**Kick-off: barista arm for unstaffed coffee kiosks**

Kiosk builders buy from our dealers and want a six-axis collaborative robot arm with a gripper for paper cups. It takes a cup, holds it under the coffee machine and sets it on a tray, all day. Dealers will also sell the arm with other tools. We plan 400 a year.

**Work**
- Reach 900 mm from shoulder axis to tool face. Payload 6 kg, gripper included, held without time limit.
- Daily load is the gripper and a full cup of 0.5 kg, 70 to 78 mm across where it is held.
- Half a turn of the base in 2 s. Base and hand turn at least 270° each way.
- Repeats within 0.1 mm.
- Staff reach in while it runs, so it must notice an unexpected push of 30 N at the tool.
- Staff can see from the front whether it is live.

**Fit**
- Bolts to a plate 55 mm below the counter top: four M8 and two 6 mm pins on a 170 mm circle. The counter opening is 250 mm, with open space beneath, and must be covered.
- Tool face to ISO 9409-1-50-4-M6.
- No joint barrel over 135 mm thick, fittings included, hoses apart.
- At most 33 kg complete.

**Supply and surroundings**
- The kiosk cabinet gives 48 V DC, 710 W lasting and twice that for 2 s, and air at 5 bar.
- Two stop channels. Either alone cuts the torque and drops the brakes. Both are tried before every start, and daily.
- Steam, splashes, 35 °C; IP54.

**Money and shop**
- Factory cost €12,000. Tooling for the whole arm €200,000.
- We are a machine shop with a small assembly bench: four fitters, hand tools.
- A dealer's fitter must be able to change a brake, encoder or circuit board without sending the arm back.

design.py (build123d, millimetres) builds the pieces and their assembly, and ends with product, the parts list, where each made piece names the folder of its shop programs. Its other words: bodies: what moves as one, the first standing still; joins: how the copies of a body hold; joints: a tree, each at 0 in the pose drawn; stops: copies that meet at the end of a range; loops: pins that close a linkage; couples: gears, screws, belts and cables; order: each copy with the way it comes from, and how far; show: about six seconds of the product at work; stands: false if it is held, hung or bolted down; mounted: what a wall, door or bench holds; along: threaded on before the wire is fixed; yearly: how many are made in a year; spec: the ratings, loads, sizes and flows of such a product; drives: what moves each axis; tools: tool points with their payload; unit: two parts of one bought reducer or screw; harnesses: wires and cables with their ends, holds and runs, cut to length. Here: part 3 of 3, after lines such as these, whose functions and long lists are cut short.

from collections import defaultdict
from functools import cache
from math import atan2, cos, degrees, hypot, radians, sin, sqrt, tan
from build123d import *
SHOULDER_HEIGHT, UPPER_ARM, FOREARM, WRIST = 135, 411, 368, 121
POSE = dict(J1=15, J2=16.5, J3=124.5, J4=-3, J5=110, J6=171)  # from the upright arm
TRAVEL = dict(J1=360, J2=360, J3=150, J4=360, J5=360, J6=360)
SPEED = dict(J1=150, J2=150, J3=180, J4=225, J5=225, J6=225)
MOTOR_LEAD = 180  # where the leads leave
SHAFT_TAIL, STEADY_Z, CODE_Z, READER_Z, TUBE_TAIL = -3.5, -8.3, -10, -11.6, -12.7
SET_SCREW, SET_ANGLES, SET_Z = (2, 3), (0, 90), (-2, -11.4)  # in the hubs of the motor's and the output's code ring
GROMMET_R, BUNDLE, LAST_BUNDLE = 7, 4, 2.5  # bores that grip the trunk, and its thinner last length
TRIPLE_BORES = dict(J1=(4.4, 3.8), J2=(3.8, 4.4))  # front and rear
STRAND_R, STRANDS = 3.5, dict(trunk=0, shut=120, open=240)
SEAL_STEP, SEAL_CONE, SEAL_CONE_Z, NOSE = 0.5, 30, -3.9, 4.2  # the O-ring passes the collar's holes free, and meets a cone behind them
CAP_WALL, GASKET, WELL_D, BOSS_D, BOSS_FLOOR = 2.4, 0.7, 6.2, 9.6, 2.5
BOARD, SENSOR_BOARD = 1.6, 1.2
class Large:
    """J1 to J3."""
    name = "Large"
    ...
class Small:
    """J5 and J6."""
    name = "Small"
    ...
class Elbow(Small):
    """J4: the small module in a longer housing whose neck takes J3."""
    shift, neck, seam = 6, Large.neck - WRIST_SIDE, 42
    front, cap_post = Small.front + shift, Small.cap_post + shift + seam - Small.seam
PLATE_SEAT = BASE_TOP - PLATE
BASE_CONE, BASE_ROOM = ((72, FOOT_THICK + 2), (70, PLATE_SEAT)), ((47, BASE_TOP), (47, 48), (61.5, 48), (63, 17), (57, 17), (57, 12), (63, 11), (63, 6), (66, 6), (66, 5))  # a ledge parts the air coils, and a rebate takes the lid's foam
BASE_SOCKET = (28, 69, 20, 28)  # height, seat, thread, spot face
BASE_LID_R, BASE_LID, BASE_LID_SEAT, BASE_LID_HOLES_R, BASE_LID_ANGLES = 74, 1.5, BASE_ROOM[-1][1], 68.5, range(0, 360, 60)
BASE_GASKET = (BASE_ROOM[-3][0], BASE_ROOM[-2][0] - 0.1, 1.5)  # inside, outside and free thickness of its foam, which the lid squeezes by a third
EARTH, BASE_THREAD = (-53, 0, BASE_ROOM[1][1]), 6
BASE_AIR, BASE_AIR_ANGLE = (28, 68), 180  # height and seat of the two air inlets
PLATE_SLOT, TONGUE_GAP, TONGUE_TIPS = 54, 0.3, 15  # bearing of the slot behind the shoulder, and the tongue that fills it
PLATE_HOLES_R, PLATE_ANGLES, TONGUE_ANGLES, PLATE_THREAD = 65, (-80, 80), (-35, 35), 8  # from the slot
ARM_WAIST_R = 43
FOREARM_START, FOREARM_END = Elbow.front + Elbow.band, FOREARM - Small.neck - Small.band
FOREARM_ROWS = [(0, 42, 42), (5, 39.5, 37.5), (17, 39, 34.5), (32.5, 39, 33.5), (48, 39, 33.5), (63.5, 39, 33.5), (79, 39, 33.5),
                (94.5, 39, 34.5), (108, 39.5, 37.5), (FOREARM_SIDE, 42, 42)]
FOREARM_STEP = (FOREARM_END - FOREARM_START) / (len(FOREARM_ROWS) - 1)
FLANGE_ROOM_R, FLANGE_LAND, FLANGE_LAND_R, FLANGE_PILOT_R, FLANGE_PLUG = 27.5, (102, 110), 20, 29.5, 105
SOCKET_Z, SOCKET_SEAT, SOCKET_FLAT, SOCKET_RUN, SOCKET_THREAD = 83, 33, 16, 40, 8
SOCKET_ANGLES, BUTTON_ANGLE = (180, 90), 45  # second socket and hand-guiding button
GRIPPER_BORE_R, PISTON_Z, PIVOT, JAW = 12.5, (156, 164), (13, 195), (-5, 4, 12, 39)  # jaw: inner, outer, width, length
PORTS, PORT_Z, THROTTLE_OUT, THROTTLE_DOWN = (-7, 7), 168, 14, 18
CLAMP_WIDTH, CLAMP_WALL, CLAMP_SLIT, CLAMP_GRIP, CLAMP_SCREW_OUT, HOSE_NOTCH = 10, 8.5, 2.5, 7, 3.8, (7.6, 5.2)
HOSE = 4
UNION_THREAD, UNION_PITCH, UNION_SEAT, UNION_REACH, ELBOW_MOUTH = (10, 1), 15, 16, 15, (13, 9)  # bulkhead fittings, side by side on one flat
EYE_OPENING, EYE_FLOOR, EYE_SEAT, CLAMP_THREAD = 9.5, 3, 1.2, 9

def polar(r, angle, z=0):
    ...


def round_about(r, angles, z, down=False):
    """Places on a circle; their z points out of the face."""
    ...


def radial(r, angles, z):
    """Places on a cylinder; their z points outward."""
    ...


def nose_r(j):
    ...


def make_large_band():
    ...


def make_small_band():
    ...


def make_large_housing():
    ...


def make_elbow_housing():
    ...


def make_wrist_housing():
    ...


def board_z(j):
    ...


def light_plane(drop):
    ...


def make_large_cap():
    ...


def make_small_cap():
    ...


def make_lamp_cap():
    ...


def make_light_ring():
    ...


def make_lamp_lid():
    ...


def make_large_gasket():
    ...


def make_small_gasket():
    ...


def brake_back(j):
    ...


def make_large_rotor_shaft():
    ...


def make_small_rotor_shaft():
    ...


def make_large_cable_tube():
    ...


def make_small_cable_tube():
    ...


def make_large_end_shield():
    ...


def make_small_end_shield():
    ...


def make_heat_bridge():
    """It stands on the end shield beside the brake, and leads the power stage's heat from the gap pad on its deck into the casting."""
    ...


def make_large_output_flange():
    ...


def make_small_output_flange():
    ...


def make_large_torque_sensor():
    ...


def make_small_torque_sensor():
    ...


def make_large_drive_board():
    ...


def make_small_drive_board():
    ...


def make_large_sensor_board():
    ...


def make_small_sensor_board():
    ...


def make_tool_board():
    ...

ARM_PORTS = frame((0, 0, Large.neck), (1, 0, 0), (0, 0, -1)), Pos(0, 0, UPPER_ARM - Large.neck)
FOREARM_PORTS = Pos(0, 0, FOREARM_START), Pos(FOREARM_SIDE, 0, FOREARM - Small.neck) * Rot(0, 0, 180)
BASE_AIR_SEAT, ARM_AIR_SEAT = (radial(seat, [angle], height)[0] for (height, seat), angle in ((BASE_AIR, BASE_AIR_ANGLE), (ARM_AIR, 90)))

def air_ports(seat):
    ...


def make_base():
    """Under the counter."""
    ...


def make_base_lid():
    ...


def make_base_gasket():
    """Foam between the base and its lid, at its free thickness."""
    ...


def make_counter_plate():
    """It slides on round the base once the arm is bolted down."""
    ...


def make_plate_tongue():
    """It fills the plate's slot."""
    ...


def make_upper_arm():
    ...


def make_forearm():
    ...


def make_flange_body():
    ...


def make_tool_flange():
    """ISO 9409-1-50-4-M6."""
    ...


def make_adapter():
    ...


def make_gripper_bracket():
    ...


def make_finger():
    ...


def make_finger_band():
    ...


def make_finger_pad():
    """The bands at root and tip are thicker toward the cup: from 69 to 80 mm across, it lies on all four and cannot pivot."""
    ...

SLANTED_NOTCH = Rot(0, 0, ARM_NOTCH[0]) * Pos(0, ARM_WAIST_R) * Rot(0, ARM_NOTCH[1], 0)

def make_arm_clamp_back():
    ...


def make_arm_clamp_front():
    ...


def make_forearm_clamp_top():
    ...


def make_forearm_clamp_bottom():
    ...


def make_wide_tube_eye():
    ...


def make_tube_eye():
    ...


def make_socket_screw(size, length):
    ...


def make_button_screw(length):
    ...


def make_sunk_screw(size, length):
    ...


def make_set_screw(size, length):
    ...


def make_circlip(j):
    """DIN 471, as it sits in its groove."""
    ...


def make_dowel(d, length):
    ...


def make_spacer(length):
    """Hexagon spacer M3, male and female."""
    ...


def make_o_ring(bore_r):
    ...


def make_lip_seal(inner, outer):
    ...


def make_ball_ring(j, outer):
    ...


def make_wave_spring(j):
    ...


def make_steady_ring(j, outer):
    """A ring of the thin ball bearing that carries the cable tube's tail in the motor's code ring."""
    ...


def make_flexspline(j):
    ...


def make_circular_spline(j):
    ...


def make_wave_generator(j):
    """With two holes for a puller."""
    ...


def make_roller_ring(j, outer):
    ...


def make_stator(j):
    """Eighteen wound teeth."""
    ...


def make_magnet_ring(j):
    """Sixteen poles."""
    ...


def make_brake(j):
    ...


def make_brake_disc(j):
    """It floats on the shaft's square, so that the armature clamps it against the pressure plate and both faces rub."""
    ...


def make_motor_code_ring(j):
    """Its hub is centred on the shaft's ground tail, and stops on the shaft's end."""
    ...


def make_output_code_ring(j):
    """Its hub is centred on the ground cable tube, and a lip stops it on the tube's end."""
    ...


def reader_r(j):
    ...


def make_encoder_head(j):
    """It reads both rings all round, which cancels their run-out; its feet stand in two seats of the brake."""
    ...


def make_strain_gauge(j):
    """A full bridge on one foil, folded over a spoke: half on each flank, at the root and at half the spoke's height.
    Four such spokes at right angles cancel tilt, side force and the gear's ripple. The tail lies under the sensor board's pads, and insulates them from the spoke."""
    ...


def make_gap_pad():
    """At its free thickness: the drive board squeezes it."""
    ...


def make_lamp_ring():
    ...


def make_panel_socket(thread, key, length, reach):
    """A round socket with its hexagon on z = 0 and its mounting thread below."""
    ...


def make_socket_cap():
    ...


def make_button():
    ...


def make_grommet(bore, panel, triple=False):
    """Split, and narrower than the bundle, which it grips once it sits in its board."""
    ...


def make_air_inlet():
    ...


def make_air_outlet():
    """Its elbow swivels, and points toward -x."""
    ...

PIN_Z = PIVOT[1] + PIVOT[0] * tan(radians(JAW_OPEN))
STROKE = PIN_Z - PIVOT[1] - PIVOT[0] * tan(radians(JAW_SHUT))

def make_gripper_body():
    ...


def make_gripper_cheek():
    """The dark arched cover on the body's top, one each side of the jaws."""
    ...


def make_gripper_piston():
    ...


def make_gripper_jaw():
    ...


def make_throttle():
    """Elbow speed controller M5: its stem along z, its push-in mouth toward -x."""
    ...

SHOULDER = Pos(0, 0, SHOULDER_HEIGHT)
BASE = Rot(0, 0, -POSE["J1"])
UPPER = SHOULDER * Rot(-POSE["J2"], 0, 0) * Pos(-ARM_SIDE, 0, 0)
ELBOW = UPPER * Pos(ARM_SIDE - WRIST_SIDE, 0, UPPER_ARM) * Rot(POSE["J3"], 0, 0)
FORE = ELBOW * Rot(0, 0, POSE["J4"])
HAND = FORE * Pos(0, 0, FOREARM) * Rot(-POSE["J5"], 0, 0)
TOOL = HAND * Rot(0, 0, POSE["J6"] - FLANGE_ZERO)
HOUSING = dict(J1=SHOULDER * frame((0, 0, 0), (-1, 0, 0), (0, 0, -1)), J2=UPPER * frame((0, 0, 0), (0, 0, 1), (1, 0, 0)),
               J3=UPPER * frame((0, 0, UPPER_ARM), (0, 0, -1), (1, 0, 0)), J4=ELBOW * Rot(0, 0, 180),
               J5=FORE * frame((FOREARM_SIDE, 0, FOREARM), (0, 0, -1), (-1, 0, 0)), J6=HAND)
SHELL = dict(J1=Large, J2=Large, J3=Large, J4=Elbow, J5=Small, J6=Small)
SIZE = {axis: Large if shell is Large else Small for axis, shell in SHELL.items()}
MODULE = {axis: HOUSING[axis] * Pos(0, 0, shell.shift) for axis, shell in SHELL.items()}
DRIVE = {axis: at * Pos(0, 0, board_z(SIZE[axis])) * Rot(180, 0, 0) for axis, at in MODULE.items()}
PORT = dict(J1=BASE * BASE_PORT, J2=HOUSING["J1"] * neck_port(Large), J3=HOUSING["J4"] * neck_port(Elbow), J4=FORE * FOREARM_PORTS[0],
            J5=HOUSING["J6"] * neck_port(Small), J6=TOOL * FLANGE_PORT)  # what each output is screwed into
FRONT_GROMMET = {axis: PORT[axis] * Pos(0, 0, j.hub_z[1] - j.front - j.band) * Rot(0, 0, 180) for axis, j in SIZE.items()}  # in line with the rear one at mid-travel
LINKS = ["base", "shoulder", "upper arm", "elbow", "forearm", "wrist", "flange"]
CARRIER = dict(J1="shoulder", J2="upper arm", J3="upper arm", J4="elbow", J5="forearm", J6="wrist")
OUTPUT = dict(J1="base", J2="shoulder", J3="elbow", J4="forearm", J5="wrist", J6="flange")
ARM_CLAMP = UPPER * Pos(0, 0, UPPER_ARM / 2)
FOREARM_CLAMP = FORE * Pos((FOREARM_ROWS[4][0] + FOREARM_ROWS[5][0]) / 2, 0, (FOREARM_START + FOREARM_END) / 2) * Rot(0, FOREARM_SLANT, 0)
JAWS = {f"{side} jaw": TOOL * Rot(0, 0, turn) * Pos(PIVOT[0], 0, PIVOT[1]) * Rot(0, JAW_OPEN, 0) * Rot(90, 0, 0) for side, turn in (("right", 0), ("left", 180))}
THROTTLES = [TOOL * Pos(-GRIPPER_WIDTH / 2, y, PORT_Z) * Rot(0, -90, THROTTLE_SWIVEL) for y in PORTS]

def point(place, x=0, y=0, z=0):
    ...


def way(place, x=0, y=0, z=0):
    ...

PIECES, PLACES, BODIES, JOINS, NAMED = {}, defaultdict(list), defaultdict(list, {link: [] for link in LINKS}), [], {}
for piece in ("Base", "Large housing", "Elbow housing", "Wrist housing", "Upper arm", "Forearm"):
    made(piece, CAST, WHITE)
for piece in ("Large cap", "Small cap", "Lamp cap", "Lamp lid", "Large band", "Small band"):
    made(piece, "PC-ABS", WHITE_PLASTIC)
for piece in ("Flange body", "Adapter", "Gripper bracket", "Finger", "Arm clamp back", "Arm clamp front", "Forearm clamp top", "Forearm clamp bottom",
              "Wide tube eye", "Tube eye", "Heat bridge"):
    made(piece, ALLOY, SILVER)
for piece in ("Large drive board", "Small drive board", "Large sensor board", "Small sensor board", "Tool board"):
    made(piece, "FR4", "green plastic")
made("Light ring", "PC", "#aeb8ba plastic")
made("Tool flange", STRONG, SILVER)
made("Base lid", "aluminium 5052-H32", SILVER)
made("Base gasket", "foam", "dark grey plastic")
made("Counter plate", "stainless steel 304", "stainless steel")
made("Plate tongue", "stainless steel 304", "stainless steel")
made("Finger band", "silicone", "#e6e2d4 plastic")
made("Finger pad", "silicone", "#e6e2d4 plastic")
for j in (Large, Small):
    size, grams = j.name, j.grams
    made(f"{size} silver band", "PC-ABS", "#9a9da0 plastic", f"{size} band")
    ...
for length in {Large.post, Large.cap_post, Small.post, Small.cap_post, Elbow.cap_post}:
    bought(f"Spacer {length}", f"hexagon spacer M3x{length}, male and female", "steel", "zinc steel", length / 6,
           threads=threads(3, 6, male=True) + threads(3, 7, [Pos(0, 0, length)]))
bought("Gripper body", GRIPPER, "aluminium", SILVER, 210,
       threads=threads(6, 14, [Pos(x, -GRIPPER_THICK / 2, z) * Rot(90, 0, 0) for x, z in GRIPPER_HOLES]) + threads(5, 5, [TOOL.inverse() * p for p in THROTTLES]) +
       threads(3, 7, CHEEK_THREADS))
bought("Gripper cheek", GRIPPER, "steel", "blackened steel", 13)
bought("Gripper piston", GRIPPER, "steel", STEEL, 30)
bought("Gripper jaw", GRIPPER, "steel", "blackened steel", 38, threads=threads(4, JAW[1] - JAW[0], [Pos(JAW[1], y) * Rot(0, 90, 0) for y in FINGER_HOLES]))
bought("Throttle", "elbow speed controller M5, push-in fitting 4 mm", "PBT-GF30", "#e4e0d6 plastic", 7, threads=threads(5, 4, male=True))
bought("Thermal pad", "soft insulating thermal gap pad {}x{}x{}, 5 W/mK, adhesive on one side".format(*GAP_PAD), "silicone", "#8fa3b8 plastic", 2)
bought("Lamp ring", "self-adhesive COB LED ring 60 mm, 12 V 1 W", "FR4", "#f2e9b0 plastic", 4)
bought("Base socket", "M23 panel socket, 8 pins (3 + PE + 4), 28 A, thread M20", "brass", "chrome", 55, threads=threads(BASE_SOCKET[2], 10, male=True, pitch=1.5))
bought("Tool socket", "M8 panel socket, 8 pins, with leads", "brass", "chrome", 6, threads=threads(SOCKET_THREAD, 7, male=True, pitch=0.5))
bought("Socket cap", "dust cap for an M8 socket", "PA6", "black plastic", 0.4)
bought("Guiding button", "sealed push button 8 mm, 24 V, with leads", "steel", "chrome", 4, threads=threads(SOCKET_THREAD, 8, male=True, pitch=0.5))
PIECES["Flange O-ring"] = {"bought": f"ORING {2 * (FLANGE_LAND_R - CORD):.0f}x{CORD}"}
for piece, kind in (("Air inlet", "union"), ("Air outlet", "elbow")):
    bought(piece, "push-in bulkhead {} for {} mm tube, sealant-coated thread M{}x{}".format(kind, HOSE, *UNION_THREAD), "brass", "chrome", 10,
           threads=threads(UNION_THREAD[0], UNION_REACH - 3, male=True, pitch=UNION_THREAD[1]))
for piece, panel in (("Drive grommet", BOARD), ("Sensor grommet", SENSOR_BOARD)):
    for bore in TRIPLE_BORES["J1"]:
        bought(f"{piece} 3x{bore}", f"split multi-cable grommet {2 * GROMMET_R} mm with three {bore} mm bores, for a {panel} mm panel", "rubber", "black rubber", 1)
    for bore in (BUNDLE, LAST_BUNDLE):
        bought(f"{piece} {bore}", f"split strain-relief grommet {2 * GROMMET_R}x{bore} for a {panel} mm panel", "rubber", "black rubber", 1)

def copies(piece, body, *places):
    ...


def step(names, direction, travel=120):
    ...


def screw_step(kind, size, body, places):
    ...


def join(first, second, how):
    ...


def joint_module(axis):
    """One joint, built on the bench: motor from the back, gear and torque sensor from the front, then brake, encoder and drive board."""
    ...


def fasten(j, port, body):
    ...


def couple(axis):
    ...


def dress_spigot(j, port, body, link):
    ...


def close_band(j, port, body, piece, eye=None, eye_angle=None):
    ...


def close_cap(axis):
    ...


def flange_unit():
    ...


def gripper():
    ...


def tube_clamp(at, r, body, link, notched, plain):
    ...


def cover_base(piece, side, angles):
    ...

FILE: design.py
EYES = []
LAMPS = {axis: HOUSING[axis] * light_plane(Large.cap_rows[-1][0] - CAP_WALL).location for axis in ("J1", "J2")}
TOOL_BOARD = TOOL * Pos(0, 0, FLANGE_LAND[0]) * Rot(180, 0, 0)
*SOCKETS, BUTTON = [TOOL * p for p in radial(SOCKET_SEAT, [*SOCKET_ANGLES, BUTTON_ANGLE], SOCKET_Z)]
INLET = BASE * radial(BASE_SOCKET[1], [90], BASE_SOCKET[0])[0]
INLET_PLUG = point(BASE, 0, 2, 22)
UP, DOWN = [0, 0, 1], [0, 0, -1]
COUNTER = Pos(0, 0, PLATE_SEAT) * Rot(0, 0, PLATE_SLOT)
AIR_INLETS, AIR_OUTLETS = air_ports(BASE * BASE_AIR_SEAT), air_ports(UPPER * ARM_AIR_SEAT)

EARTH_SCREW = screw_step("Button screw", (3, 6), "base", [BASE * Pos(*EARTH) * Rot(180, 0, 0) * Pos(0, 0, 0.8)])  # over the earth wire's ring
BASE_SEAL = copies("Base gasket", "base", BASE * Pos(0, 0, BASE_ROOM[-2][1] - BASE_GASKET[2]))
join(BASE_SEAL, ["Base-1"], "glue")
ORDER = [
    {"put": copies("Base", "base", BASE)}, step(copies("Base socket", "base", INLET), way(INLET, z=1), 40),
    step(copies("Air inlet", "base", *AIR_INLETS), way(AIR_INLETS[0], z=1), 40),
    # The shoulder is joined on the bench, where a driver reaches all of its radial screws.
    {"group": "shoulder unit", "steps": [
        joint_module("J2"), {"put": ["@J2"]},
        {"group": "upper arm", "steps": [{"put": copies("Upper arm", "upper arm", UPPER)}, *[s for p in ARM_PORTS for s in dress_spigot(Large, UPPER * p, "upper arm", "Upper arm-1")],
                                         step(copies("Air outlet", "upper arm", *AIR_OUTLETS), way(AIR_OUTLETS[0], z=1), 40)]},
        step(["@upper arm"], way(UPPER, z=1), 40), *fasten(Large, UPPER * ARM_PORTS[0], "upper arm"),
        joint_module("J1"), step(["@J1"], way(PORT["J2"], z=1), 40), *couple("J2")]},
    step(["@shoulder unit"], UP, 40), *couple("J1"), *close_band(Large, PORT["J1"], "base", "Large band"),
    joint_module("J3"), step(["@J3"], way(UPPER, z=1), 40), *fasten(Large, UPPER * ARM_PORTS[1], "upper arm"),
    joint_module("J4"), step(["@J4"], way(PORT["J3"], z=1), 40), *couple("J3"),
    {"group": "forearm", "steps": [{"put": copies("Forearm", "forearm", FORE)}, *dress_spigot(Small, FORE * FOREARM_PORTS[1], "forearm", "Forearm-1")]},
    step(["@forearm"], way(FORE, z=1), 40), *couple("J4"),
    joint_module("J5"), step(["@J5"], way(FORE, z=1), 40), *fasten(Small, FORE * FOREARM_PORTS[1], "forearm"),
    joint_module("J6"), step(["@J6"], way(PORT["J5"], z=1), 40), *couple("J5"),
    flange_unit(), step(["@flange unit"], way(TOOL, z=1), 40), *couple("J6"),
    *close_band(Large, PORT["J2"], "shoulder", "Large silver band"),
    *[s for p in ARM_PORTS for s in close_band(Large, UPPER * p, "upper arm", "Large band")],
    *close_band(Large, PORT["J3"], "elbow", "Large silver band", "Wide tube eye", 270),
    *close_band(Small, PORT["J4"], "forearm", "Small band", "Tube eye", 90),
    *close_band(Small, FORE * FOREARM_PORTS[1], "forearm", "Small band", "Tube eye", 270),
    *close_band(Small, PORT["J5"], "wrist", "Small silver band"), *close_band(Small, PORT["J6"], "flange", "Small band"),
    *[s for axis in SHELL for s in close_cap(axis)],
    EARTH_SCREW, step(BASE_SEAL, DOWN, 20), step(copies("Base lid", "base", BASE * Pos(0, 0, BASE_LID_SEAT - BASE_LID)), DOWN, 20),
    screw_step("Button screw", (3, 6), "base", [BASE * p for p in round_about(BASE_LID_HOLES_R, BASE_LID_ANGLES, BASE_LID_SEAT - BASE_LID, True)]),
    *gripper(),
    *tube_clamp(ARM_CLAMP, ARM_WAIST_R, "upper arm", "Upper arm-1", "Arm clamp back", "Arm clamp front"),
    *tube_clamp(FOREARM_CLAMP, FOREARM_ROWS[4][2], "forearm", "Forearm-1", "Forearm clamp top", "Forearm clamp bottom"),
    *cover_base("Counter plate", -1, PLATE_ANGLES), *cover_base("Plate tongue", 1, TONGUE_ANGLES)]

# ================================================================ wiring
POWER, AUX, SAFE, SAFE_RETURN = "+48V", "+48V_AUX", "+48V_SAFE", "SAFE_RTN"
# The two stop channels lie at opposite ends of the plug, each among pins to which a short means "stop".
TRUNK_PLUG, TRUNK = "Micro-Fit 2x6", ("", "GND", "CANH", POWER, POWER, AUX,
                                      SAFE, "GND", "CANL", "GND", POWER, SAFE_RETURN)
TRUNK_PINS = {net: [pin for pin, own in enumerate(TRUNK, 1) if own == net] for net in TRUNK}
TOOL_TRUNK = (AUX, "GND", "CANH", "CANL")
# M23, 3 + PE + 4: contact, radius and angle. 1, PE (2), 3 and 4 are the 2 mm contacts; 5 to 8 are the 1 mm contacts A to D.
INLET_PINS = {POWER: (1, 5, 180), "PE": (2, 5, 240), "GND": (3, 5, 0), AUX: (4, 5, 300),
              SAFE_RETURN: (5, 5.6, 135), "CANH": (6, 5.6, 105), "CANL": (7, 5.6, 75), SAFE: (8, 5.6, 45)}
WINDING = ("WINDING", "GND")
ENCODER = ("+3V3", "GND", "SCK", "MISO", "CS_MOTOR", "CS_JOINT")
SENSOR = ("+3V3", "GND", "RS485_A", "RS485_B")
TOOL_RAILS = ("+24V_1", "+24V_2")


def tool_nets(socket):
    a, b, c = (3 * socket + k for k in (1, 2, 3))
    return [f"DI{a}", f"DO{a}", f"DO{b}", f"DO{c}", TOOL_RAILS[socket], f"DI{c}", f"DI{b}", "GND"]


# Three 48 V rails come from the control box through the base socket, with SAFE_RTN, CAN and earth, and run from drive board to drive board
# (J1 on the neck's side, J2 through the joint). Each rail has one size throughout, so the box's breakers guard all of it.
#   +48V       motor bridges only (J3): 12 A without end, 25 A for 2 s, through the box's contactor. The box's brake chopper (54 V) lies on
#              the arm's side of that contactor, and takes the braking energy during a stop too.
#   +48V_SAFE  stop channel A: brake coils (J4, each behind a 0.5 A fuse) and one switch in the gate drivers' supply: 0.8 A, fused 1.5 A.
#   +48V_AUX   controllers, encoders (J5, SPI), torque sensors (J6, RS-485), lamp rings (J7), winding thermistors (J8) and tool board: 2 A,
#              fused 2.5 A, never cut by a stop.
# SAFE_RTN is stop channel B, which the box switches to 0 V: a second switch in the gate drivers' supply, and one in each brake's return: 16 mA, fused 0.1 A.
# The stop button and the kiosk's door open both channels, each by a contact of its own, and the contactor. Either channel
# alone kills all gates and drops all brakes without any firmware. A short to 48 V can hold only A on, one to 0 V only B, and one between them blows B's fuse.
# Before every start, and daily, the box closes each channel alone. It reads both lines itself, each board reads back both channels, its gate supply
# and its brake's return, and the arm stays off unless all agree (the structure of ISO 13849-1, category 3).
# To free a person, the pendant closes both channels without the contactor and lifts one brake at a time, its winding shorted as a damper.
# A brake lifts only while its controller runs, and that stores the joint's turn whenever it changes: no turn is lost.
# Each drive board makes 12 V (0.5 A) and 3.3 V (0.3 A). The tool board makes 24 V (3 A) for the two M8 sockets (1.5 A each, fused 2 A), and reads the guiding button.
# CANH with CANL, and RS485_A with RS485_B, are twisted pairs of 20 mm lay.
# Two air lines, 5 bar, open and shut the gripper. They enter at the base, pass J1 and J2 inside, and run outside from the upper arm's back.
# Their valve, like the control box, stands under the counter and is left out.
COLOURS = {POWER: "red", AUX: "violet", SAFE: "pink", SAFE_RETURN: "white", **dict.fromkeys(TOOL_RAILS, "red"), "+12V": "red", "+3V3": "orange", "GND": "black",
           "CANH": "twisted pair yellow", "CANL": "twisted pair green", "RS485_A": "twisted pair blue", "RS485_B": "twisted pair grey"}
LABELLED = "only by the socket's number on its flag"
EITHER = "both sockets carry the same nets on the same pins, so either serves"
OTHER_COLOURS = ("white", "brown", "blue", "grey", "violet", "pink", "yellow")
POWER_AMPS, AUX_AMPS, SAFE_AMPS = 12, 2, 0.8
TRUNK_GAUGE = {POWER: 22, "GND": 22, AUX: 24, SAFE: 26, SAFE_RETURN: 26, "CANH": 26, "CANL": 26}
FULL_RETURN_GAUGE = 20  # up to the elbow, where the return carries all three rails at their limits
TORSION_WIRE = "PTFE flex"  # thin-walled and finely stranded: AWG22 bears 2990 degrees a metre, and the shortest joint asks 2770
MOTOR_AMPS = dict(J1=POWER_AMPS, J2=POWER_AMPS, J3=3 * Small.motor_amps, J4=2 * Small.motor_amps, J5=Small.motor_amps)  # of all that lies beyond the joint
# free lengths; a trunk's are: both plugs to the grommet, the tube, to the sensor, on to the next tie, and to the last plug
LEAD_LENGTHS = dict(Large=(64, 36, 24), Small=(63, 36, 27))
TRUNK_LENGTHS = dict(J1=(50, 33, 149, 35, 85, None), J2=(50, 33, 149, 35, 65, 62), J3=(50, 33, 152, 35, 52, 61), J4=(50, 31, 131, 29, 332, 61),
                     J5=(50, 31, 131, 29, 47, 61), J6=(50, 31, 131, 29, 62, None))
ARM_RUN, FLANGE_RUN, LAMP_RUN, WINDING_RUN, INLET_RUNS = 405, 40, 90, 62, (20, 32, 66)
INNER_AIR_RUNS = (710, 180, 705)  # from the inlet through J1, round its motor, and through J2 to the outlet
CAP_BOW = [(9, 42, -84), (24, 35, -91), (41, 33, -85), (48.5, 32, -66), (49.5, 30, -40)]  # from a rear grommet over the board's edge: radius, angle, z
NECK_BOW = [(50, 40, -22), (49, 30, -4), (52, 10, 0)]  # on round the first motor to J2
BASE_COIL_R, BASE_COILS = 54, dict(shut=(37, 5), open=(8, 1))  # one turn each: its height and rise
ARM_BIGHT = [(-16, -18, 80), (0, -30, 150), (0, -32, 230), (0, -22, 258), (0, 0, 266), (0, 22, 258), (0, 28, 225), (0, -8, 170), (0, 0, 140)]
OUTLET_RUNS = (62, 63)  # up to the arm's clamp
ELBOW_RUN = 885
WRIST_RUN = 940  # on to each throttle
# where the fitter leads the outer tubes: on the upper arm, the forearm and the wrist
EYE_SLANTS = (-35, 25, 0)
ELBOW_LOOP = [(30, 45, 265), (45, 95, 330), (40, 160, 400), (25, 180, 480), (15, 135, 535), (10, 75, 530), (20, 20, 510), (35, -15, 485)]
FORE_LOOP = [(80, 40, 225), (115, 30, 245), (140, -15, 250), (140, -65, 230), (120, -70, 185), (100, -20, 165), (95, 40, 205), (105, 55, 265)]
WRIST_LOOP = [(100, 15, 60), (70, 25, 50), (50, 50, 15), (20, 60, -20), (-15, 55, -45), (-45, 25, -30), (-55, 0, 25), (-50, -15, 90)]


def wires(nets, first, second, gauge, amps, sheath=None):
    sheath = sheath or ("PTFE" if gauge < 20 else "silicone")
    return [[net, f"{first}.{k + 1}", f"{second}.{k + 1}", f"AWG{gauge} {sheath} {COLOURS.get(net) or OTHER_COLOURS[k]}", amps] for k, net in enumerate(nets)]


def trunk_wires(first, second, motor_amps, far_pins=None):
    """far_pins: for each pin of the first end that is wired, its pin at the second."""
    amps = {POWER: motor_amps, AUX: AUX_AMPS, SAFE: SAFE_AMPS, "GND": motor_amps + AUX_AMPS + SAFE_AMPS * bool(motor_amps)}
    far_pins = far_pins or {pin: pin for pin, net in enumerate(TRUNK, 1) if net}
    nets, gauge = [TRUNK[pin - 1] for pin in far_pins], {**TRUNK_GAUGE, **({"GND": FULL_RETURN_GAUGE} if motor_amps == POWER_AMPS else {})}
    return [[net, f"{first}.{pin}", f"{second}.{far}", f"AWG{gauge[net]} {TORSION_WIRE} {COLOURS[net]}", round(amps.get(net, 0.05) / nets.count(net), 2)]
            for net, (pin, far) in zip(nets, far_pins.items())]


def plug(axis, ref, **more):
    return {"board": NAMED[axis, "drive board"][0], "ref": ref, **more}


def lead(copy, place, by="lead", **more):
    return {"on": copy, "by": by, "at": point(place), "out": way(place, z=1), "row": way(place, y=1), **more}


def leads(name, after, unit, socket, run, nets, gauge, amps):
    return {"name": name, "after": after, "ends": {"unit": unit, "board": socket}, "runs": [["unit", *run, "board"]], "wires": wires(nets, "unit", "board", gauge, amps)}


def joint_leads(axis):
    j, at, board, built = SIZE[axis], MODULE[axis], DRIVE[axis], NAMED[axis, "grommets"][1]
    lengths, side, found = LEAD_LENGTHS[j.name], -j.board_r - 4, []
    found.append(leads(f"{axis} motor", built, lead(NAMED[axis, "stator"][0], at * radial(j.motor_r - 2, [MOTOR_LEAD], j.stack_z[0] - 2.5)[0]), plug(axis, "J3"),
                       [lengths[0], point(at, -j.sleeve_r - 4, 0, j.sleeve_end - 4), point(at, side, 0, board_z(j) + 2)], "UVW", 16 if j is Large else 22, j.motor_amps))
    if j is Large:
        y, root = j.winding_plug[1], at * Pos(0, -3.6) * radial(j.motor_r - 2, [MOTOR_LEAD], j.stack_z[0] - 2.5)[0] * Rot(0, 0, 90)
        found.append(leads(f"{axis} winding thermistor", built, lead(NAMED[axis, "stator"][0], root, pitch=0.9), plug(axis, "J8"),
                           [WINDING_RUN, point(at, -j.sleeve_r - 3, -y / 2, j.sleeve_end - 4), point(board, side + 2, y, -2)], WINDING, 28, 0.01))
    for unit, ref, (x, y), z, length, nets, gauge, amps in (("brake", "J4", j.brake_plug, 6, lengths[1], ("COIL", "BRAKE"), 26, 0.13),
                                                           ("encoder head", "J5", j.encoder_plug, READER_Z + 0.5, lengths[2], ENCODER, 30, 0.05)):
        edge = sqrt((j.board_r + 2.5) ** 2 - x * x) * y / abs(y)
        root = at * radial(j.brake_r if unit == "brake" else reader_r(j), [degrees(atan2(-edge, x))], brake_back(j) + z)[0]
        found.append(leads(f"{axis} {unit}", built, lead(NAMED[axis, unit][0], root), plug(axis, ref), [length, point(board, x, edge, -0.5)], nets, gauge, amps))
    return found


def neck_way(axis, length):
    """From a housing's neck to its drive board: the tie on the post, a point before it, and the run behind it."""
    j, at = SIZE[axis], MODULE[axis]
    tie = {"tie": NAMED[axis, "posts"][0], "at": point(at, j.post_r + 7, 0, brake_back(j) - (5.5 if j is Large else 3.8)), "along": way(at, z=-1)}
    return tie, point(at, j.sleeve_r + 4, 0, j.sleeve_end), [length, point(at, j.board_r + 3.5, 0, board_z(j) - 2), point(at, j.board_r - 11, 0, board_z(j) - 27)]


def bore_at(axis, strand):
    return polar(STRAND_R * (axis in TRIPLE_BORES), STRANDS[strand])[:2]


def grips(axis, strand):
    """The holds in a joint's front and rear grommet."""
    x, y = bore_at(axis, strand)
    spots = point(FRONT_GROMMET[axis], x, y, SENSOR_BOARD / 2), point(DRIVE[axis], x, -y, BOARD / 2)
    return [{"by": grommet, "at": at, "along": way(MODULE[axis], z=1)} for grommet, at in zip(NAMED[axis, "grommets"], spots)]


def joint_harness(axis, far_axis=None):
    """Supply, bus and the torque sensor's wires twist together in the cable tube. A grommet grips them at each end of it, so no plug feels the twist."""
    j, at, out = SIZE[axis], MODULE[axis], PORT[axis] * Pos(0, 0, -SIZE[axis].front - SIZE[axis].band)
    coupled, (rear, sensor_rear, tube, sensor_front, onward, last) = NAMED[axis, "link screw"], TRUNK_LENGTHS[axis]
    ends = {"drive": plug(axis, "J2", fitted_in_place=True, keyed=EITHER), "reader": plug(axis, "J6", fitted_in_place=True),
            "sensor": {"board": NAMED[axis, "sensor board"][0], "ref": "J1"}}
    holds, (u, v) = dict(zip(("output", "grommet"), grips(axis, "trunk"))), bore_at(axis, "trunk")
    x, y = j.trunk_plug
    runs = [["drive", rear, point(DRIVE[axis], x / 2 + 3, y / 2, 27), point(DRIVE[axis], u, -v, 16), "grommet"],
            ["reader", sensor_rear, point(DRIVE[axis], u, -v - GROMMET_R, 16), "grommet"], ["grommet", tube, "output"],
            ["output", sensor_front, point(out, 0, -7, j.hub_z[1] + 8), "sensor"]]
    tool_pins = {TRUNK_PINS[net][0]: pin for pin, net in enumerate(TOOL_TRUNK, 1)}
    trunk = trunk_wires("drive", "next", MOTOR_AMPS[axis]) if axis in MOTOR_AMPS else trunk_wires("drive", "next", 0, tool_pins)
    if far_axis:
        tie, before, behind = neck_way(far_axis, last)
        ends["next"] = plug(far_axis, "J1", after=coupled, keyed=EITHER)
        if SHELL[far_axis] is Elbow:
            runs.append(["output", onward + last, before, *behind[1:], "next"])
        else:
            holds["post"], long_run = {**tie, "after": coupled}, axis == "J4"
            forearm = [point(FORE, FOREARM_ROWS[k][0], 0, FOREARM_START + k * FOREARM_STEP) for k in (2, 5, 8, 9) if long_run]
            runs += [{"via": ["output", onward, *forearm, before, "post"], **({"cover": "braid"} if long_run else {})}, ["post", *behind, "next"]]
    elif axis == "J6":
        ends["next"] = {"board": "Tool board-1", "ref": "J1"}
        runs.append(["output", onward, *[point(TOOL, *polar(11, a, z)) for a, z in ((300, 77), (20, 80), (100, 83))], "next"])
    else:
        ends["next"] = {"by": TRUNK_PLUG, "at": INLET_PLUG, "out": way(BASE, y=-1), "row": way(BASE, x=1), "mates": "Inlet.arm", "after": coupled}
        runs.append(["output", onward, point(BASE, 0, -12, 44), point(BASE, 0, -30, 33), "next"])
    return {"name": f"{axis} trunk", "after": holds["grommet"]["by"], "ends": ends, "holds": holds, "runs": runs, "wires": trunk + wires(SENSOR, "reader", "sensor", 30, 0.03, TORSION_WIRE)}


def inlet_harness():
    """The socket is soldered to its tail on the bench."""
    cups, earthed = INLET * Pos(0, 0, -10) * Rot(0, 180, 0), EARTH_SCREW["put"][0]
    ends = {"socket": lead("Base socket-1", cups, "solder", pins={str(pin): point(cups, *polar(r, angle)) for pin, r, angle in INLET_PINS.values()}),
            "arm": {"by": TRUNK_PLUG, "at": INLET_PLUG, "out": way(BASE, y=1), "row": way(BASE, x=1), "mates": "J1 trunk.next"},
            "earth": {"on": earthed, "by": "ring M3", "at": point(BASE, *EARTH), "out": way(BASE, 1, 1), "row": DOWN, "after": earthed}}
    return {"name": "Inlet", "after": "Base socket-1", "ends": ends, "holds": {"branch": {"at": point(BASE, 0, 38, BASE_SOCKET[0]), "along": way(BASE, y=-1)}},
            "runs": [["socket", INLET_RUNS[0], "branch", INLET_RUNS[1], "arm"], ["branch", INLET_RUNS[2], point(BASE, -20, 20, 38), "earth"]],
            "wires": [*trunk_wires("arm", "socket", POWER_AMPS, {pin: INLET_PINS[net][0] for pin, net in enumerate(TRUNK, 1) if net}),
                      ["PE", f"socket.{INLET_PINS['PE'][0]}", "earth.1", "1.5 mm2 green-yellow"]]}


def arm_harness():
    (low, low_way, low_run), (high, high_way, high_run) = neck_way("J2", TRUNK_LENGTHS["J2"][-1]), neck_way("J3", TRUNK_LENGTHS["J2"][-1])
    through_arm = [point(UPPER, z=z) for z in (90, UPPER_ARM - 90)]
    return {"name": "Upper arm trunk", "after": "@J3", "ends": {"low": plug("J2", "J1", keyed=EITHER), "high": plug("J3", "J1", keyed=EITHER)},
            "holds": {"low post": low, "high post": high}, "wires": trunk_wires("low", "high", POWER_AMPS),
            "runs": [["low post", *low_run, "low"], {"via": ["low post", ARM_RUN, low_way, *through_arm, high_way, "high post"], "cover": "braid"},
                     ["high post", *high_run, "high"]]}


def flange_leads():
    """Each socket's circle of leads leaves it as a row"""
    units = [(f"Tool socket-{k + 1}", seat, 7, f"J{k + 2}", tool_nets(k), 26, 1.5) for k, seat in enumerate(SOCKETS)]
    return [leads(copy.replace("-", " "), copy, lead(copy, seat * Pos(0, 0, -reach) * Rot(0, 180, 0), pitch=0.7),
                  {"board": "Tool board-1", "ref": ref, "fitted_in_place": True, "keyed": LABELLED}, [FLANGE_RUN, point(seat, 7, 0, -12), point(seat, 5, 0, -20)], *wiring)
            for copy, seat, reach, ref, *wiring in [*units, ("Guiding button-1", BUTTON, 8, "J4", ("GUIDE", "GND"), 28, 0.01)]]


def inner_air_tube(line, k):
    """From an inlet in the base through the hollow shafts of J1 and J2 to an outlet in the upper arm: nothing lies in the shoulder's sweep.
    It is gripped only on the shoulder, so a coil in the base shares the twist of J1, and a bight up the arm that of J2."""
    side, mouth, (height, rise) = 1 - 2 * k, Pos(0, 0, -UNION_REACH) * Rot(0, 180, 0), BASE_COILS[line]
    ends = {"base": lead(f"Air inlet-{2 - k}", AIR_INLETS[1 - k] * mouth, "fitting", after=NAMED["J1", "link screw"]),
            "arm": lead(f"Air outlet-{k + 1}", AIR_OUTLETS[k] * mouth, "fitting")}
    holds = {axis: {**grips(axis, line)[end], "after": NAMED["J2", "link screw"]} for axis, end in (("J1", 1), ("J2", 0))}
    x, y = bore_at("J1", line)
    shoulder, arm = ([point(MODULE[axis], *polar(r, side * angle, z)) for r, angle, z in spots] for axis, spots in (("J1", CAP_BOW + NECK_BOW), ("J2", CAP_BOW)))
    coil = [point(BASE, *polar(BASE_COIL_R, side * (angle - 90), height + rise * angle / 360)) for angle in range(0, 361, 30)]
    inward = [point(BASE, *p) for p in ((34, -34 * side, (height + rise + 38) / 2), (34, -8 * side, 35), (14, -4 * side, 36))]
    return {"name": f"Inner air tube, {line}", "after": "@upper arm", "ends": ends, "holds": holds,
            "runs": [["base", INNER_AIR_RUNS[0], point(BASE, -32, -22 * side, (BASE_AIR[0] + height) / 2), *coil, *inward,
                      *[point(FRONT_GROMMET["J1"], x, y, z) for z in (7, -7)],
                      "J1", INNER_AIR_RUNS[1], *shoulder,
                      "J2", INNER_AIR_RUNS[2], *[point(DRIVE["J2"], x, -y, z) for z in (-7, 7)], *arm,
                      *[point(UPPER, side * UNION_PITCH / 2 + aside, back, up) for aside, back, up in ARM_BIGHT], "arm"]],
            "cables": [{"kind": "clear PU hose", "d": HOSE, "from": "base", "to": "arm"}]}


def air_tubes():
    """The two clamps grip them, and they slide in the eyes. The loop behind the elbow serves the whole travel of J3 and J4.
    The coil beside the forearm pays out through the last eye as J5 and J6 wind the tubes on."""
    middle, notch, lines = EYE_FLOOR + EYE_OPENING / 2, HOSE_NOTCH[1] / 2, ("shut", "open")
    ends = {**{f"{line} outlet": lead(f"Air outlet-{k + 1}", AIR_OUTLETS[k] * Pos(-ELBOW_MOUTH[0], 0, ELBOW_MOUTH[1]) * Rot(0, -90, 0), "fitting") for k, line in enumerate(lines)},
            **{line: lead(f"Throttle-{k + 1}", THROTTLES[k] * Pos(-THROTTLE_DOWN, 0, THROTTLE_OUT) * Rot(0, -90, 0), "fitting") for k, line in enumerate(lines)}}
    holds = {"arm": {"by": "Arm clamp back-1", "at": point(ARM_CLAMP * SLANTED_NOTCH, y=notch), "along": way(ARM_CLAMP * SLANTED_NOTCH, z=1)},
             "forearm": {"by": "Forearm clamp top-1", "at": point(FOREARM_CLAMP, y=FOREARM_ROWS[4][2] + notch), "along": way(FOREARM_CLAMP, z=1)}}

    def through_eye(k, aside=0):
        return [point(EYES[k][1] * Rot(0, EYE_SLANTS[k], 0), aside, middle, along) for along in (9, 0, -9)]

    return {"name": "Air tubes", "ends": ends, "holds": holds,
            "runs": [*[[f"{line} outlet", length, "arm"] for length, line in zip(OUTLET_RUNS, lines)],
                     ["arm", ELBOW_RUN, *[point(UPPER, *p) for p in ELBOW_LOOP], *through_eye(0), point(ELBOW, -25, 58, 30), *through_eye(1), "forearm"],
                     *[["forearm", WRIST_RUN, *[point(FORE, x - aside, y, z) for x, y, z in FORE_LOOP], *through_eye(2, aside),
                        *[point(HAND, x, y + aside, z) for x, y, z in WRIST_LOOP], line] for line, aside in zip(lines, (-HOSE / 2, HOSE / 2))]],
            "cables": [{"kind": "clear PU hose", "d": HOSE, "from": f"{line} outlet", "to": line} for line in lines]}


HARNESSES = [*[harness for axis in SHELL for harness in joint_leads(axis)], inlet_harness(), joint_harness("J1"), joint_harness("J2", "J1"), arm_harness(),
             joint_harness("J3", "J4"), joint_harness("J4", "J5"), joint_harness("J5", "J6"), joint_harness("J6"), *flange_leads(),
             *[leads(f"{axis} lamp lead", "@J1", lead(f"Lamp ring-{k}", lamp * radial(24, [270], 1)[0] * Rot(0, 180, 0)), plug(axis, "J7"),
                     [LAMP_RUN, *[point(DRIVE[axis], *p) for p in ((-14, 6, 15), (-12, -22, 17), (10, -26, 24))]], ("+12V", "LAMP"), 26, 0.1)
               for k, (axis, lamp) in enumerate(LAMPS.items(), 1)],
             inner_air_tube("shut", 0), inner_air_tube("open", 1), air_tubes()]


def placed(piece, shape):
    return [place * shape for place in PLACES[piece]]


if __name__ == "__main__":
    assembly = Compound(children=[
        *placed("Adapter", make_adapter()),  # Adapter
        *placed("Arm clamp back", make_arm_clamp_back()),  # Arm clamp back
        *placed("Arm clamp front", make_arm_clamp_front()),  # Arm clamp front
        *placed("Base gasket", make_base_gasket()),  # Base gasket
        *placed("Base", make_base()),  # Base
        *placed("Base lid", make_base_lid()),  # Base lid
        *placed("Counter plate", make_counter_plate()),  # Counter plate
        *placed("Elbow housing", make_elbow_housing()),  # Elbow housing
        *placed("Finger", make_finger()),  # Finger
        *placed("Finger band", make_finger_band()),  # Finger band
        *placed("Finger pad", make_finger_pad()),  # Finger pad
        *placed("Flange body", make_flange_body()),  # Flange body
        *placed("Forearm", make_forearm()),  # Forearm
        *placed("Forearm clamp bottom", make_forearm_clamp_bottom()),  # Forearm clamp bottom
        *placed("Forearm clamp top", make_forearm_clamp_top()),  # Forearm clamp top
        *placed("Gripper bracket", make_gripper_bracket()),  # Gripper bracket
        *placed("Heat bridge", make_heat_bridge()),  # Heat bridge
        *placed("Lamp cap", make_lamp_cap()),  # Lamp cap
        *placed("Lamp lid", make_lamp_lid()),  # Lamp lid
        *placed("Large band", make_large_band()),  # Large band
        *placed("Large cable tube", make_large_cable_tube()),  # Large cable tube
        *placed("Large cap", make_large_cap()),  # Large cap
        *placed("Large drive board", make_large_drive_board()),  # Large drive board
        *placed("Large end shield", make_large_end_shield()),  # Large end shield
        *placed("Large gasket", make_large_gasket()),  # Large gasket
        *placed("Large housing", make_large_housing()),  # Large housing
        *placed("Large output flange", make_large_output_flange()),  # Large output flange
        *placed("Large rotor shaft", make_large_rotor_shaft()),  # Large rotor shaft
        *placed("Large sensor board", make_large_sensor_board()),  # Large sensor board
        *placed("Large silver band", make_large_band()),  # Large silver band
        *placed("Large torque sensor", make_large_torque_sensor()),  # Large torque sensor
        *placed("Light ring", make_light_ring()),  # Light ring
        *placed("Plate tongue", make_plate_tongue()),  # Plate tongue
        *placed("Small band", make_small_band()),  # Small band
        *placed("Small cable tube", make_small_cable_tube()),  # Small cable tube
        *placed("Small cap", make_small_cap()),  # Small cap
        *placed("Small drive board", make_small_drive_board()),  # Small drive board
        *placed("Small end shield", make_small_end_shield()),  # Small end shield
        *placed("Small gasket", make_small_gasket()),  # Small gasket
        *placed("Small output flange", make_small_output_flange()),  # Small output flange
        *placed("Small rotor shaft", make_small_rotor_shaft()),  # Small rotor shaft
        *placed("Small sensor board", make_small_sensor_board()),  # Small sensor board
        *placed("Small silver band", make_small_band()),  # Small silver band
        *placed("Small torque sensor", make_small_torque_sensor()),  # Small torque sensor
        *placed("Tool board", make_tool_board()),  # Tool board
        *placed("Tool flange", make_tool_flange()),  # Tool flange
        *placed("Tube eye", make_tube_eye()),  # Tube eye
        *placed("Upper arm", make_upper_arm()),  # Upper arm
        *placed("Wide tube eye", make_wide_tube_eye()),  # Wide tube eye
        *placed("Wrist housing", make_wrist_housing()),  # Wrist housing
        *placed("Base socket", make_panel_socket(BASE_SOCKET[2], 23, 24, 10)),  # Base socket
        *placed("Flange O-ring", make_o_ring(FLANGE_LAND_R)),  # Flange O-ring
        *placed("Gripper body", make_gripper_body()),  # Gripper body
        *placed("Gripper cheek", make_gripper_cheek()),  # Gripper cheek
        *placed("Gripper jaw", make_gripper_jaw()),  # Gripper jaw
        *placed("Gripper piston", make_gripper_piston()),  # Gripper piston
        *placed("Air inlet", make_air_inlet()),  # Air inlet
        *placed("Air outlet", make_air_outlet()),  # Air outlet
        *placed("Drive grommet 3x3.8", make_grommet(3.8, BOARD, triple=True)),  # Drive grommet 3x3.8
        *placed("Drive grommet 3x4.4", make_grommet(4.4, BOARD, triple=True)),  # Drive grommet 3x4.4
        *placed("Sensor grommet 3x3.8", make_grommet(3.8, SENSOR_BOARD, triple=True)),  # Sensor grommet 3x3.8
        *placed("Sensor grommet 3x4.4", make_grommet(4.4, SENSOR_BOARD, triple=True)),  # Sensor grommet 3x4.4
        *placed("Drive grommet 4", make_grommet(BUNDLE, BOARD)),  # Drive grommet 4
        *placed("Drive grommet 2.5", make_grommet(LAST_BUNDLE, BOARD)),  # Drive grommet 2.5
        *placed("Sensor grommet 4", make_grommet(BUNDLE, SENSOR_BOARD)),  # Sensor grommet 4
        *placed("Sensor grommet 2.5", make_grommet(LAST_BUNDLE, SENSOR_BOARD)),  # Sensor grommet 2.5
        *placed("Guiding button", make_button()),  # Guiding button
        *placed("Lamp ring", make_lamp_ring()),  # Lamp ring
        *placed("Large O-ring", make_o_ring(nose_r(Large))),  # Large O-ring
        *placed("Large brake", make_brake(Large)),  # Large brake
        *placed("Large brake disc", make_brake_disc(Large)),  # Large brake disc
        *placed("Large circlip", make_circlip(Large)),  # Large circlip
        *placed("Large circular spline", make_circular_spline(Large)),  # Large circular spline
        *placed("Large encoder head", make_encoder_head(Large)),  # Large encoder head
        *placed("Large flexspline", make_flexspline(Large)),  # Large flexspline
        *placed("Large hub pin", make_dowel(*Large.hub_pin)),  # Large hub pin
        *placed("Large inner seal", make_lip_seal(Large.track_r, Large.inner_seal_r)),  # Large inner seal
        *placed("Large joint seal", make_lip_seal(Large.spigot_r, Large.gear_r + SEAL_STEP)),  # Large joint seal
        *placed("Large main bearing inner ring", make_roller_ring(Large, False)),  # Large main bearing inner ring
        *placed("Large main bearing outer ring", make_roller_ring(Large, True)),  # Large main bearing outer ring
        *placed("Large motor code ring", make_motor_code_ring(Large)),  # Large motor code ring
        *placed("Large output code ring", make_output_code_ring(Large)),  # Large output code ring
        *placed("Large rotor", make_magnet_ring(Large)),  # Large rotor
        *placed("Large rotor bearing inner ring", make_ball_ring(Large, False)),  # Large rotor bearing inner ring
        *placed("Large rotor bearing outer ring", make_ball_ring(Large, True)),  # Large rotor bearing outer ring
        *placed("Large rotor seal", make_lip_seal(Large.ball[1] / 2, Large.seal_r)),  # Large rotor seal
        *placed("Large stator", make_stator(Large)),  # Large stator
        *placed("Large strain gauge", make_strain_gauge(Large)),  # Large strain gauge
        *placed("Large tube bearing inner ring", make_steady_ring(Large, False)),  # Large tube bearing inner ring
        *placed("Large tube bearing outer ring", make_steady_ring(Large, True)),  # Large tube bearing outer ring
        *placed("Large wave generator", make_wave_generator(Large)),  # Large wave generator
        *placed("Large wave spring", make_wave_spring(Large)),  # Large wave spring
        *placed("Small O-ring", make_o_ring(nose_r(Small))),  # Small O-ring
        *placed("Small brake", make_brake(Small)),  # Small brake
        *placed("Small brake disc", make_brake_disc(Small)),  # Small brake disc
        *placed("Small circlip", make_circlip(Small)),  # Small circlip
        *placed("Small circular spline", make_circular_spline(Small)),  # Small circular spline
        *placed("Small encoder head", make_encoder_head(Small)),  # Small encoder head
        *placed("Small flexspline", make_flexspline(Small)),  # Small flexspline
        *placed("Small hub pin", make_dowel(*Small.hub_pin)),  # Small hub pin
        *placed("Small inner seal", make_lip_seal(Small.track_r, Small.inner_seal_r)),  # Small inner seal
        *placed("Small joint seal", make_lip_seal(Small.spigot_r, Small.gear_r + SEAL_STEP)),  # Small joint seal
        *placed("Small main bearing inner ring", make_roller_ring(Small, False)),  # Small main bearing inner ring
        *placed("Small main bearing outer ring", make_roller_ring(Small, True)),  # Small main bearing outer ring
        *placed("Small motor code ring", make_motor_code_ring(Small)),  # Small motor code ring
        *placed("Small output code ring", make_output_code_ring(Small)),  # Small output code ring
        *placed("Small rotor", make_magnet_ring(Small)),  # Small rotor
        *placed("Small rotor bearing inner ring", make_ball_ring(Small, False)),  # Small rotor bearing inner ring
        *placed("Small rotor bearing outer ring", make_ball_ring(Small, True)),  # Small rotor bearing outer ring

        *placed("Small rotor seal", make_lip_seal(Small.ball[1] / 2, Small.seal_r)),  # Small rotor seal
        *placed("Small stator", make_stator(Small)),  # Small stator
        *placed("Small strain gauge", make_strain_gauge(Small)),  # Small strain gauge
        *placed("Small tube bearing inner ring", make_steady_ring(Small, False)),  # Small tube bearing inner ring
        *placed("Small tube bearing outer ring", make_steady_ring(Small, True)),  # Small tube bearing outer ring
        *placed("Small wave generator", make_wave_generator(Small)),  # Small wave generator
        *placed("Small wave spring", make_wave_spring(Small)),  # Small wave spring
        *placed("Socket cap", make_socket_cap()),  # Socket cap
        *placed("Thermal pad", make_gap_pad()),  # Thermal pad
        *placed("Throttle", make_throttle()),  # Throttle
        *placed("Tool socket", make_panel_socket(SOCKET_THREAD, 11, 10, 7)),  # Tool socket
        *placed("Button screw M3x12, nylon patch", make_button_screw(12)),  # Button screw M3x12, nylon patch
        *placed("Button screw M3x6, nylon patch", make_button_screw(6)),  # Button screw M3x6, nylon patch
        *placed("Button screw M3x8, nylon patch", make_button_screw(8)),  # Button screw M3x8, nylon patch
        *placed("Countersunk screw M3x10, nylon patch", make_sunk_screw(3, 10)),  # Countersunk screw M3x10, nylon patch
        *placed("Countersunk screw M3x12, nylon patch", make_sunk_screw(3, 12)),  # Countersunk screw M3x12, nylon patch
        *placed("Countersunk screw M4x12, nylon patch", make_sunk_screw(4, 12)),  # Countersunk screw M4x12, nylon patch
        *placed("Countersunk screw M4x20, nylon patch", make_sunk_screw(4, 20)),  # Countersunk screw M4x20, nylon patch
        *placed("Cross screw M6x20, nylon patch", make_sunk_screw(6, 20)),  # Cross screw M6x20, nylon patch
        *placed("Dowel 3x6", make_dowel(3, 6)),  # Dowel 3x6
        *placed("Dowel 6x16", make_dowel(6, 16)),  # Dowel 6x16
        *placed("Set screw M2x3, nylon patch", make_set_screw(*SET_SCREW)),  # Set screw M2x3, nylon patch
        *placed("Socket screw M2x12, thread lock", make_socket_screw(2, 12)),  # Socket screw M2x12, thread lock
        *placed("Socket screw M2x5, thread lock", make_socket_screw(2, 5)),  # Socket screw M2x5, thread lock
        *placed("Socket screw M3x10, thread lock", make_socket_screw(3, 10)),  # Socket screw M3x10, thread lock
        *placed("Socket screw M3x12, thread lock", make_socket_screw(3, 12)),  # Socket screw M3x12, thread lock
        *placed("Socket screw M3x16, thread lock", make_socket_screw(3, 16)),  # Socket screw M3x16, thread lock
        *placed("Socket screw M3x20, thread lock", make_socket_screw(3, 20)),  # Socket screw M3x20, thread lock
        *placed("Socket screw M3x25, thread lock", make_socket_screw(3, 25)),  # Socket screw M3x25, thread lock
        *placed("Socket screw M4x12, thread lock", make_socket_screw(4, 12)),  # Socket screw M4x12, thread lock
        *placed("Socket screw M4x20, thread lock", make_socket_screw(4, 20)),  # Socket screw M4x20, thread lock
        *placed("Socket screw M4x30, thread lock", make_socket_screw(4, 30)),  # Socket screw M4x30, thread lock
        *placed("Socket screw M5x16, thread lock", make_socket_screw(5, 16)),  # Socket screw M5x16, thread lock
        *placed("Socket screw M6x12, thread lock", make_socket_screw(6, 12)),  # Socket screw M6x12, thread lock
        *placed("Spacer 8", make_spacer(8)),  # Spacer 8
        *placed("Spacer 17", make_spacer(17)),  # Spacer 17
        *placed("Spacer 31", make_spacer(31)),  # Spacer 31
        *placed("Spacer 32", make_spacer(32)),  # Spacer 32
        *placed("Spacer 37", make_spacer(37)),  # Spacer 37
    ])

AXIS = dict(J1=(SHOULDER, 0, 0, 1), J2=(UPPER, -1, 0, 0), J3=(ELBOW, 1, 0, 0), J4=(FORE, 0, 0, 1), J5=(HAND, -1, 0, 0), J6=(TOOL, 0, 0, 1))
TORQUE_LIMIT = dict(J1=160, J2=160, J3=95, J4=50, J5=50, J6=50)  # set in the controller
RATIO = 101  # the flexspline stands and the circular spline turns


def motor_sense(axis):
    along = Vector(way(*AXIS[axis])).dot(Vector(way(MODULE[axis], z=1)))
    return round(along) * (1 if LINKS.index(OUTPUT[axis]) > LINKS.index(CARRIER[axis]) else -1)


def station(seconds, grip, **angles):
    return {"move": {**{axis: angle - POSE[axis] for axis, angle in angles.items()}, "grip": round(grip, 2)}, "seconds": seconds}


HOLD = PIVOT[1] - PIN_Z  # the jaws stand upright round a cup
product = {
    "name": "Six-axis collaborative barista robot arm with cup gripper",
    "yearly": 400,
    "pieces": PIECES,
    "bodies": BODIES,
    "joins": JOINS,
    "joints": [
        *[{"name": axis, "type": "hinge", "on": LINKS[k], "moves": LINKS[k + 1], "at": point(PORT[axis]), "axis": way(*AXIS[axis]),
           "range": [-TRAVEL[axis] - POSE[axis], TRAVEL[axis] - POSE[axis]]} for k, axis in enumerate(SHELL)],
        *[{"name": f"{axis} rotor", "type": "hinge", "on": CARRIER[axis], "moves": f"{axis} rotor", "at": point(at), "axis": way(at, z=1)} for axis, at in MODULE.items()],
        {"name": "grip", "type": "slide", "on": "flange", "moves": "piston", "at": point(TOOL, z=PISTON_Z[1]), "axis": way(TOOL, z=1), "range": [-round(STROKE, 2), 0]},
        *[{"name": body, "type": "hinge", "on": "flange", "moves": body, "at": point(jaw), "axis": way(jaw, z=1)} for body, jaw in JAWS.items()]],
    "stops": [{"joint": "grip", "at": at, "between": ["Gripper piston-1", "Gripper body-1"]} for at in (-round(STROKE, 2), 0)],
    "loops": [{"between": [body, "piston"], "type": "slot", "at": point(TOOL, z=PIN_Z), "axis": way(jaw, z=1), "along": way(jaw, x=1)} for body, jaw in JAWS.items()],
    # The housings of J1 and J2, and so their flexsplines, ride on the link that moves.
    "couples": [{"follows": f"{axis} rotor", "drive": axis, "ratio": RATIO * motor_sense(axis), "unit": True,
                 "between": NAMED[axis, "wave generator"] + NAMED[axis, "flexspline" if axis in ("J1", "J2") else "circular spline"]} for axis in SHELL],
    "drives": [*[{"joint": axis, "by": NAMED[axis, "stator"] + NAMED[axis, "rotor"], "rated": min(j.rated, TORQUE_LIMIT[axis]), "peak": TORQUE_LIMIT[axis],
                  "speed": SPEED[axis], "brake": True} for axis, j in SIZE.items()],
               {"joint": "grip", "by": ["Gripper body-1", "Gripper piston-1"], "rated": 205, "peak": 245, "speed": 20}],
    "tools": [{"on": "Tool flange-1", "at": point(TOOL, z=WRIST), "payload_kg": 6}],  # the gripper is part of it
    "harnesses": HARNESSES,
    "order": ORDER,
    "stands": False,
    "mounted": ["Base-1"],
    "show": [{"light": True, "seconds": 0.1},
             station(1, 0, J1=-20, J2=-24, J3=127, J4=90, J5=90, J6=151), station(0.3, HOLD),
             station(0.5, HOLD, J2=-6, J3=119, J6=125),
             station(1.5, HOLD, J1=100, J2=-15, J3=130, J4=0, J5=55, J6=180), station(0.5, HOLD, J2=-26, J3=112, J5=48), station(0.4, HOLD),
             station(0.5, HOLD, J2=-15, J3=130, J5=55),
             station(1.1, HOLD, J1=40, J2=-26, J3=129, J5=65), station(0.3, 0), station(1, 0, **POSE)],
    "spec": {"grams": 27000 + 2200,  # the arm, and an estimate for gripper, clamps and counter plate
             "volts": 48, "watts": round(48 * (POWER_AMPS + AUX_AMPS + SAFE_AMPS)), "ip": 54, "mates": [["Tool flange-1", "PCD 50"], ["Base-1", "PCD 170"]],
             "stop": f"two channels, {SAFE} and {SAFE_RETURN}, each of which cuts the torque and drops the brakes; both are tried before every start, and daily"},
}
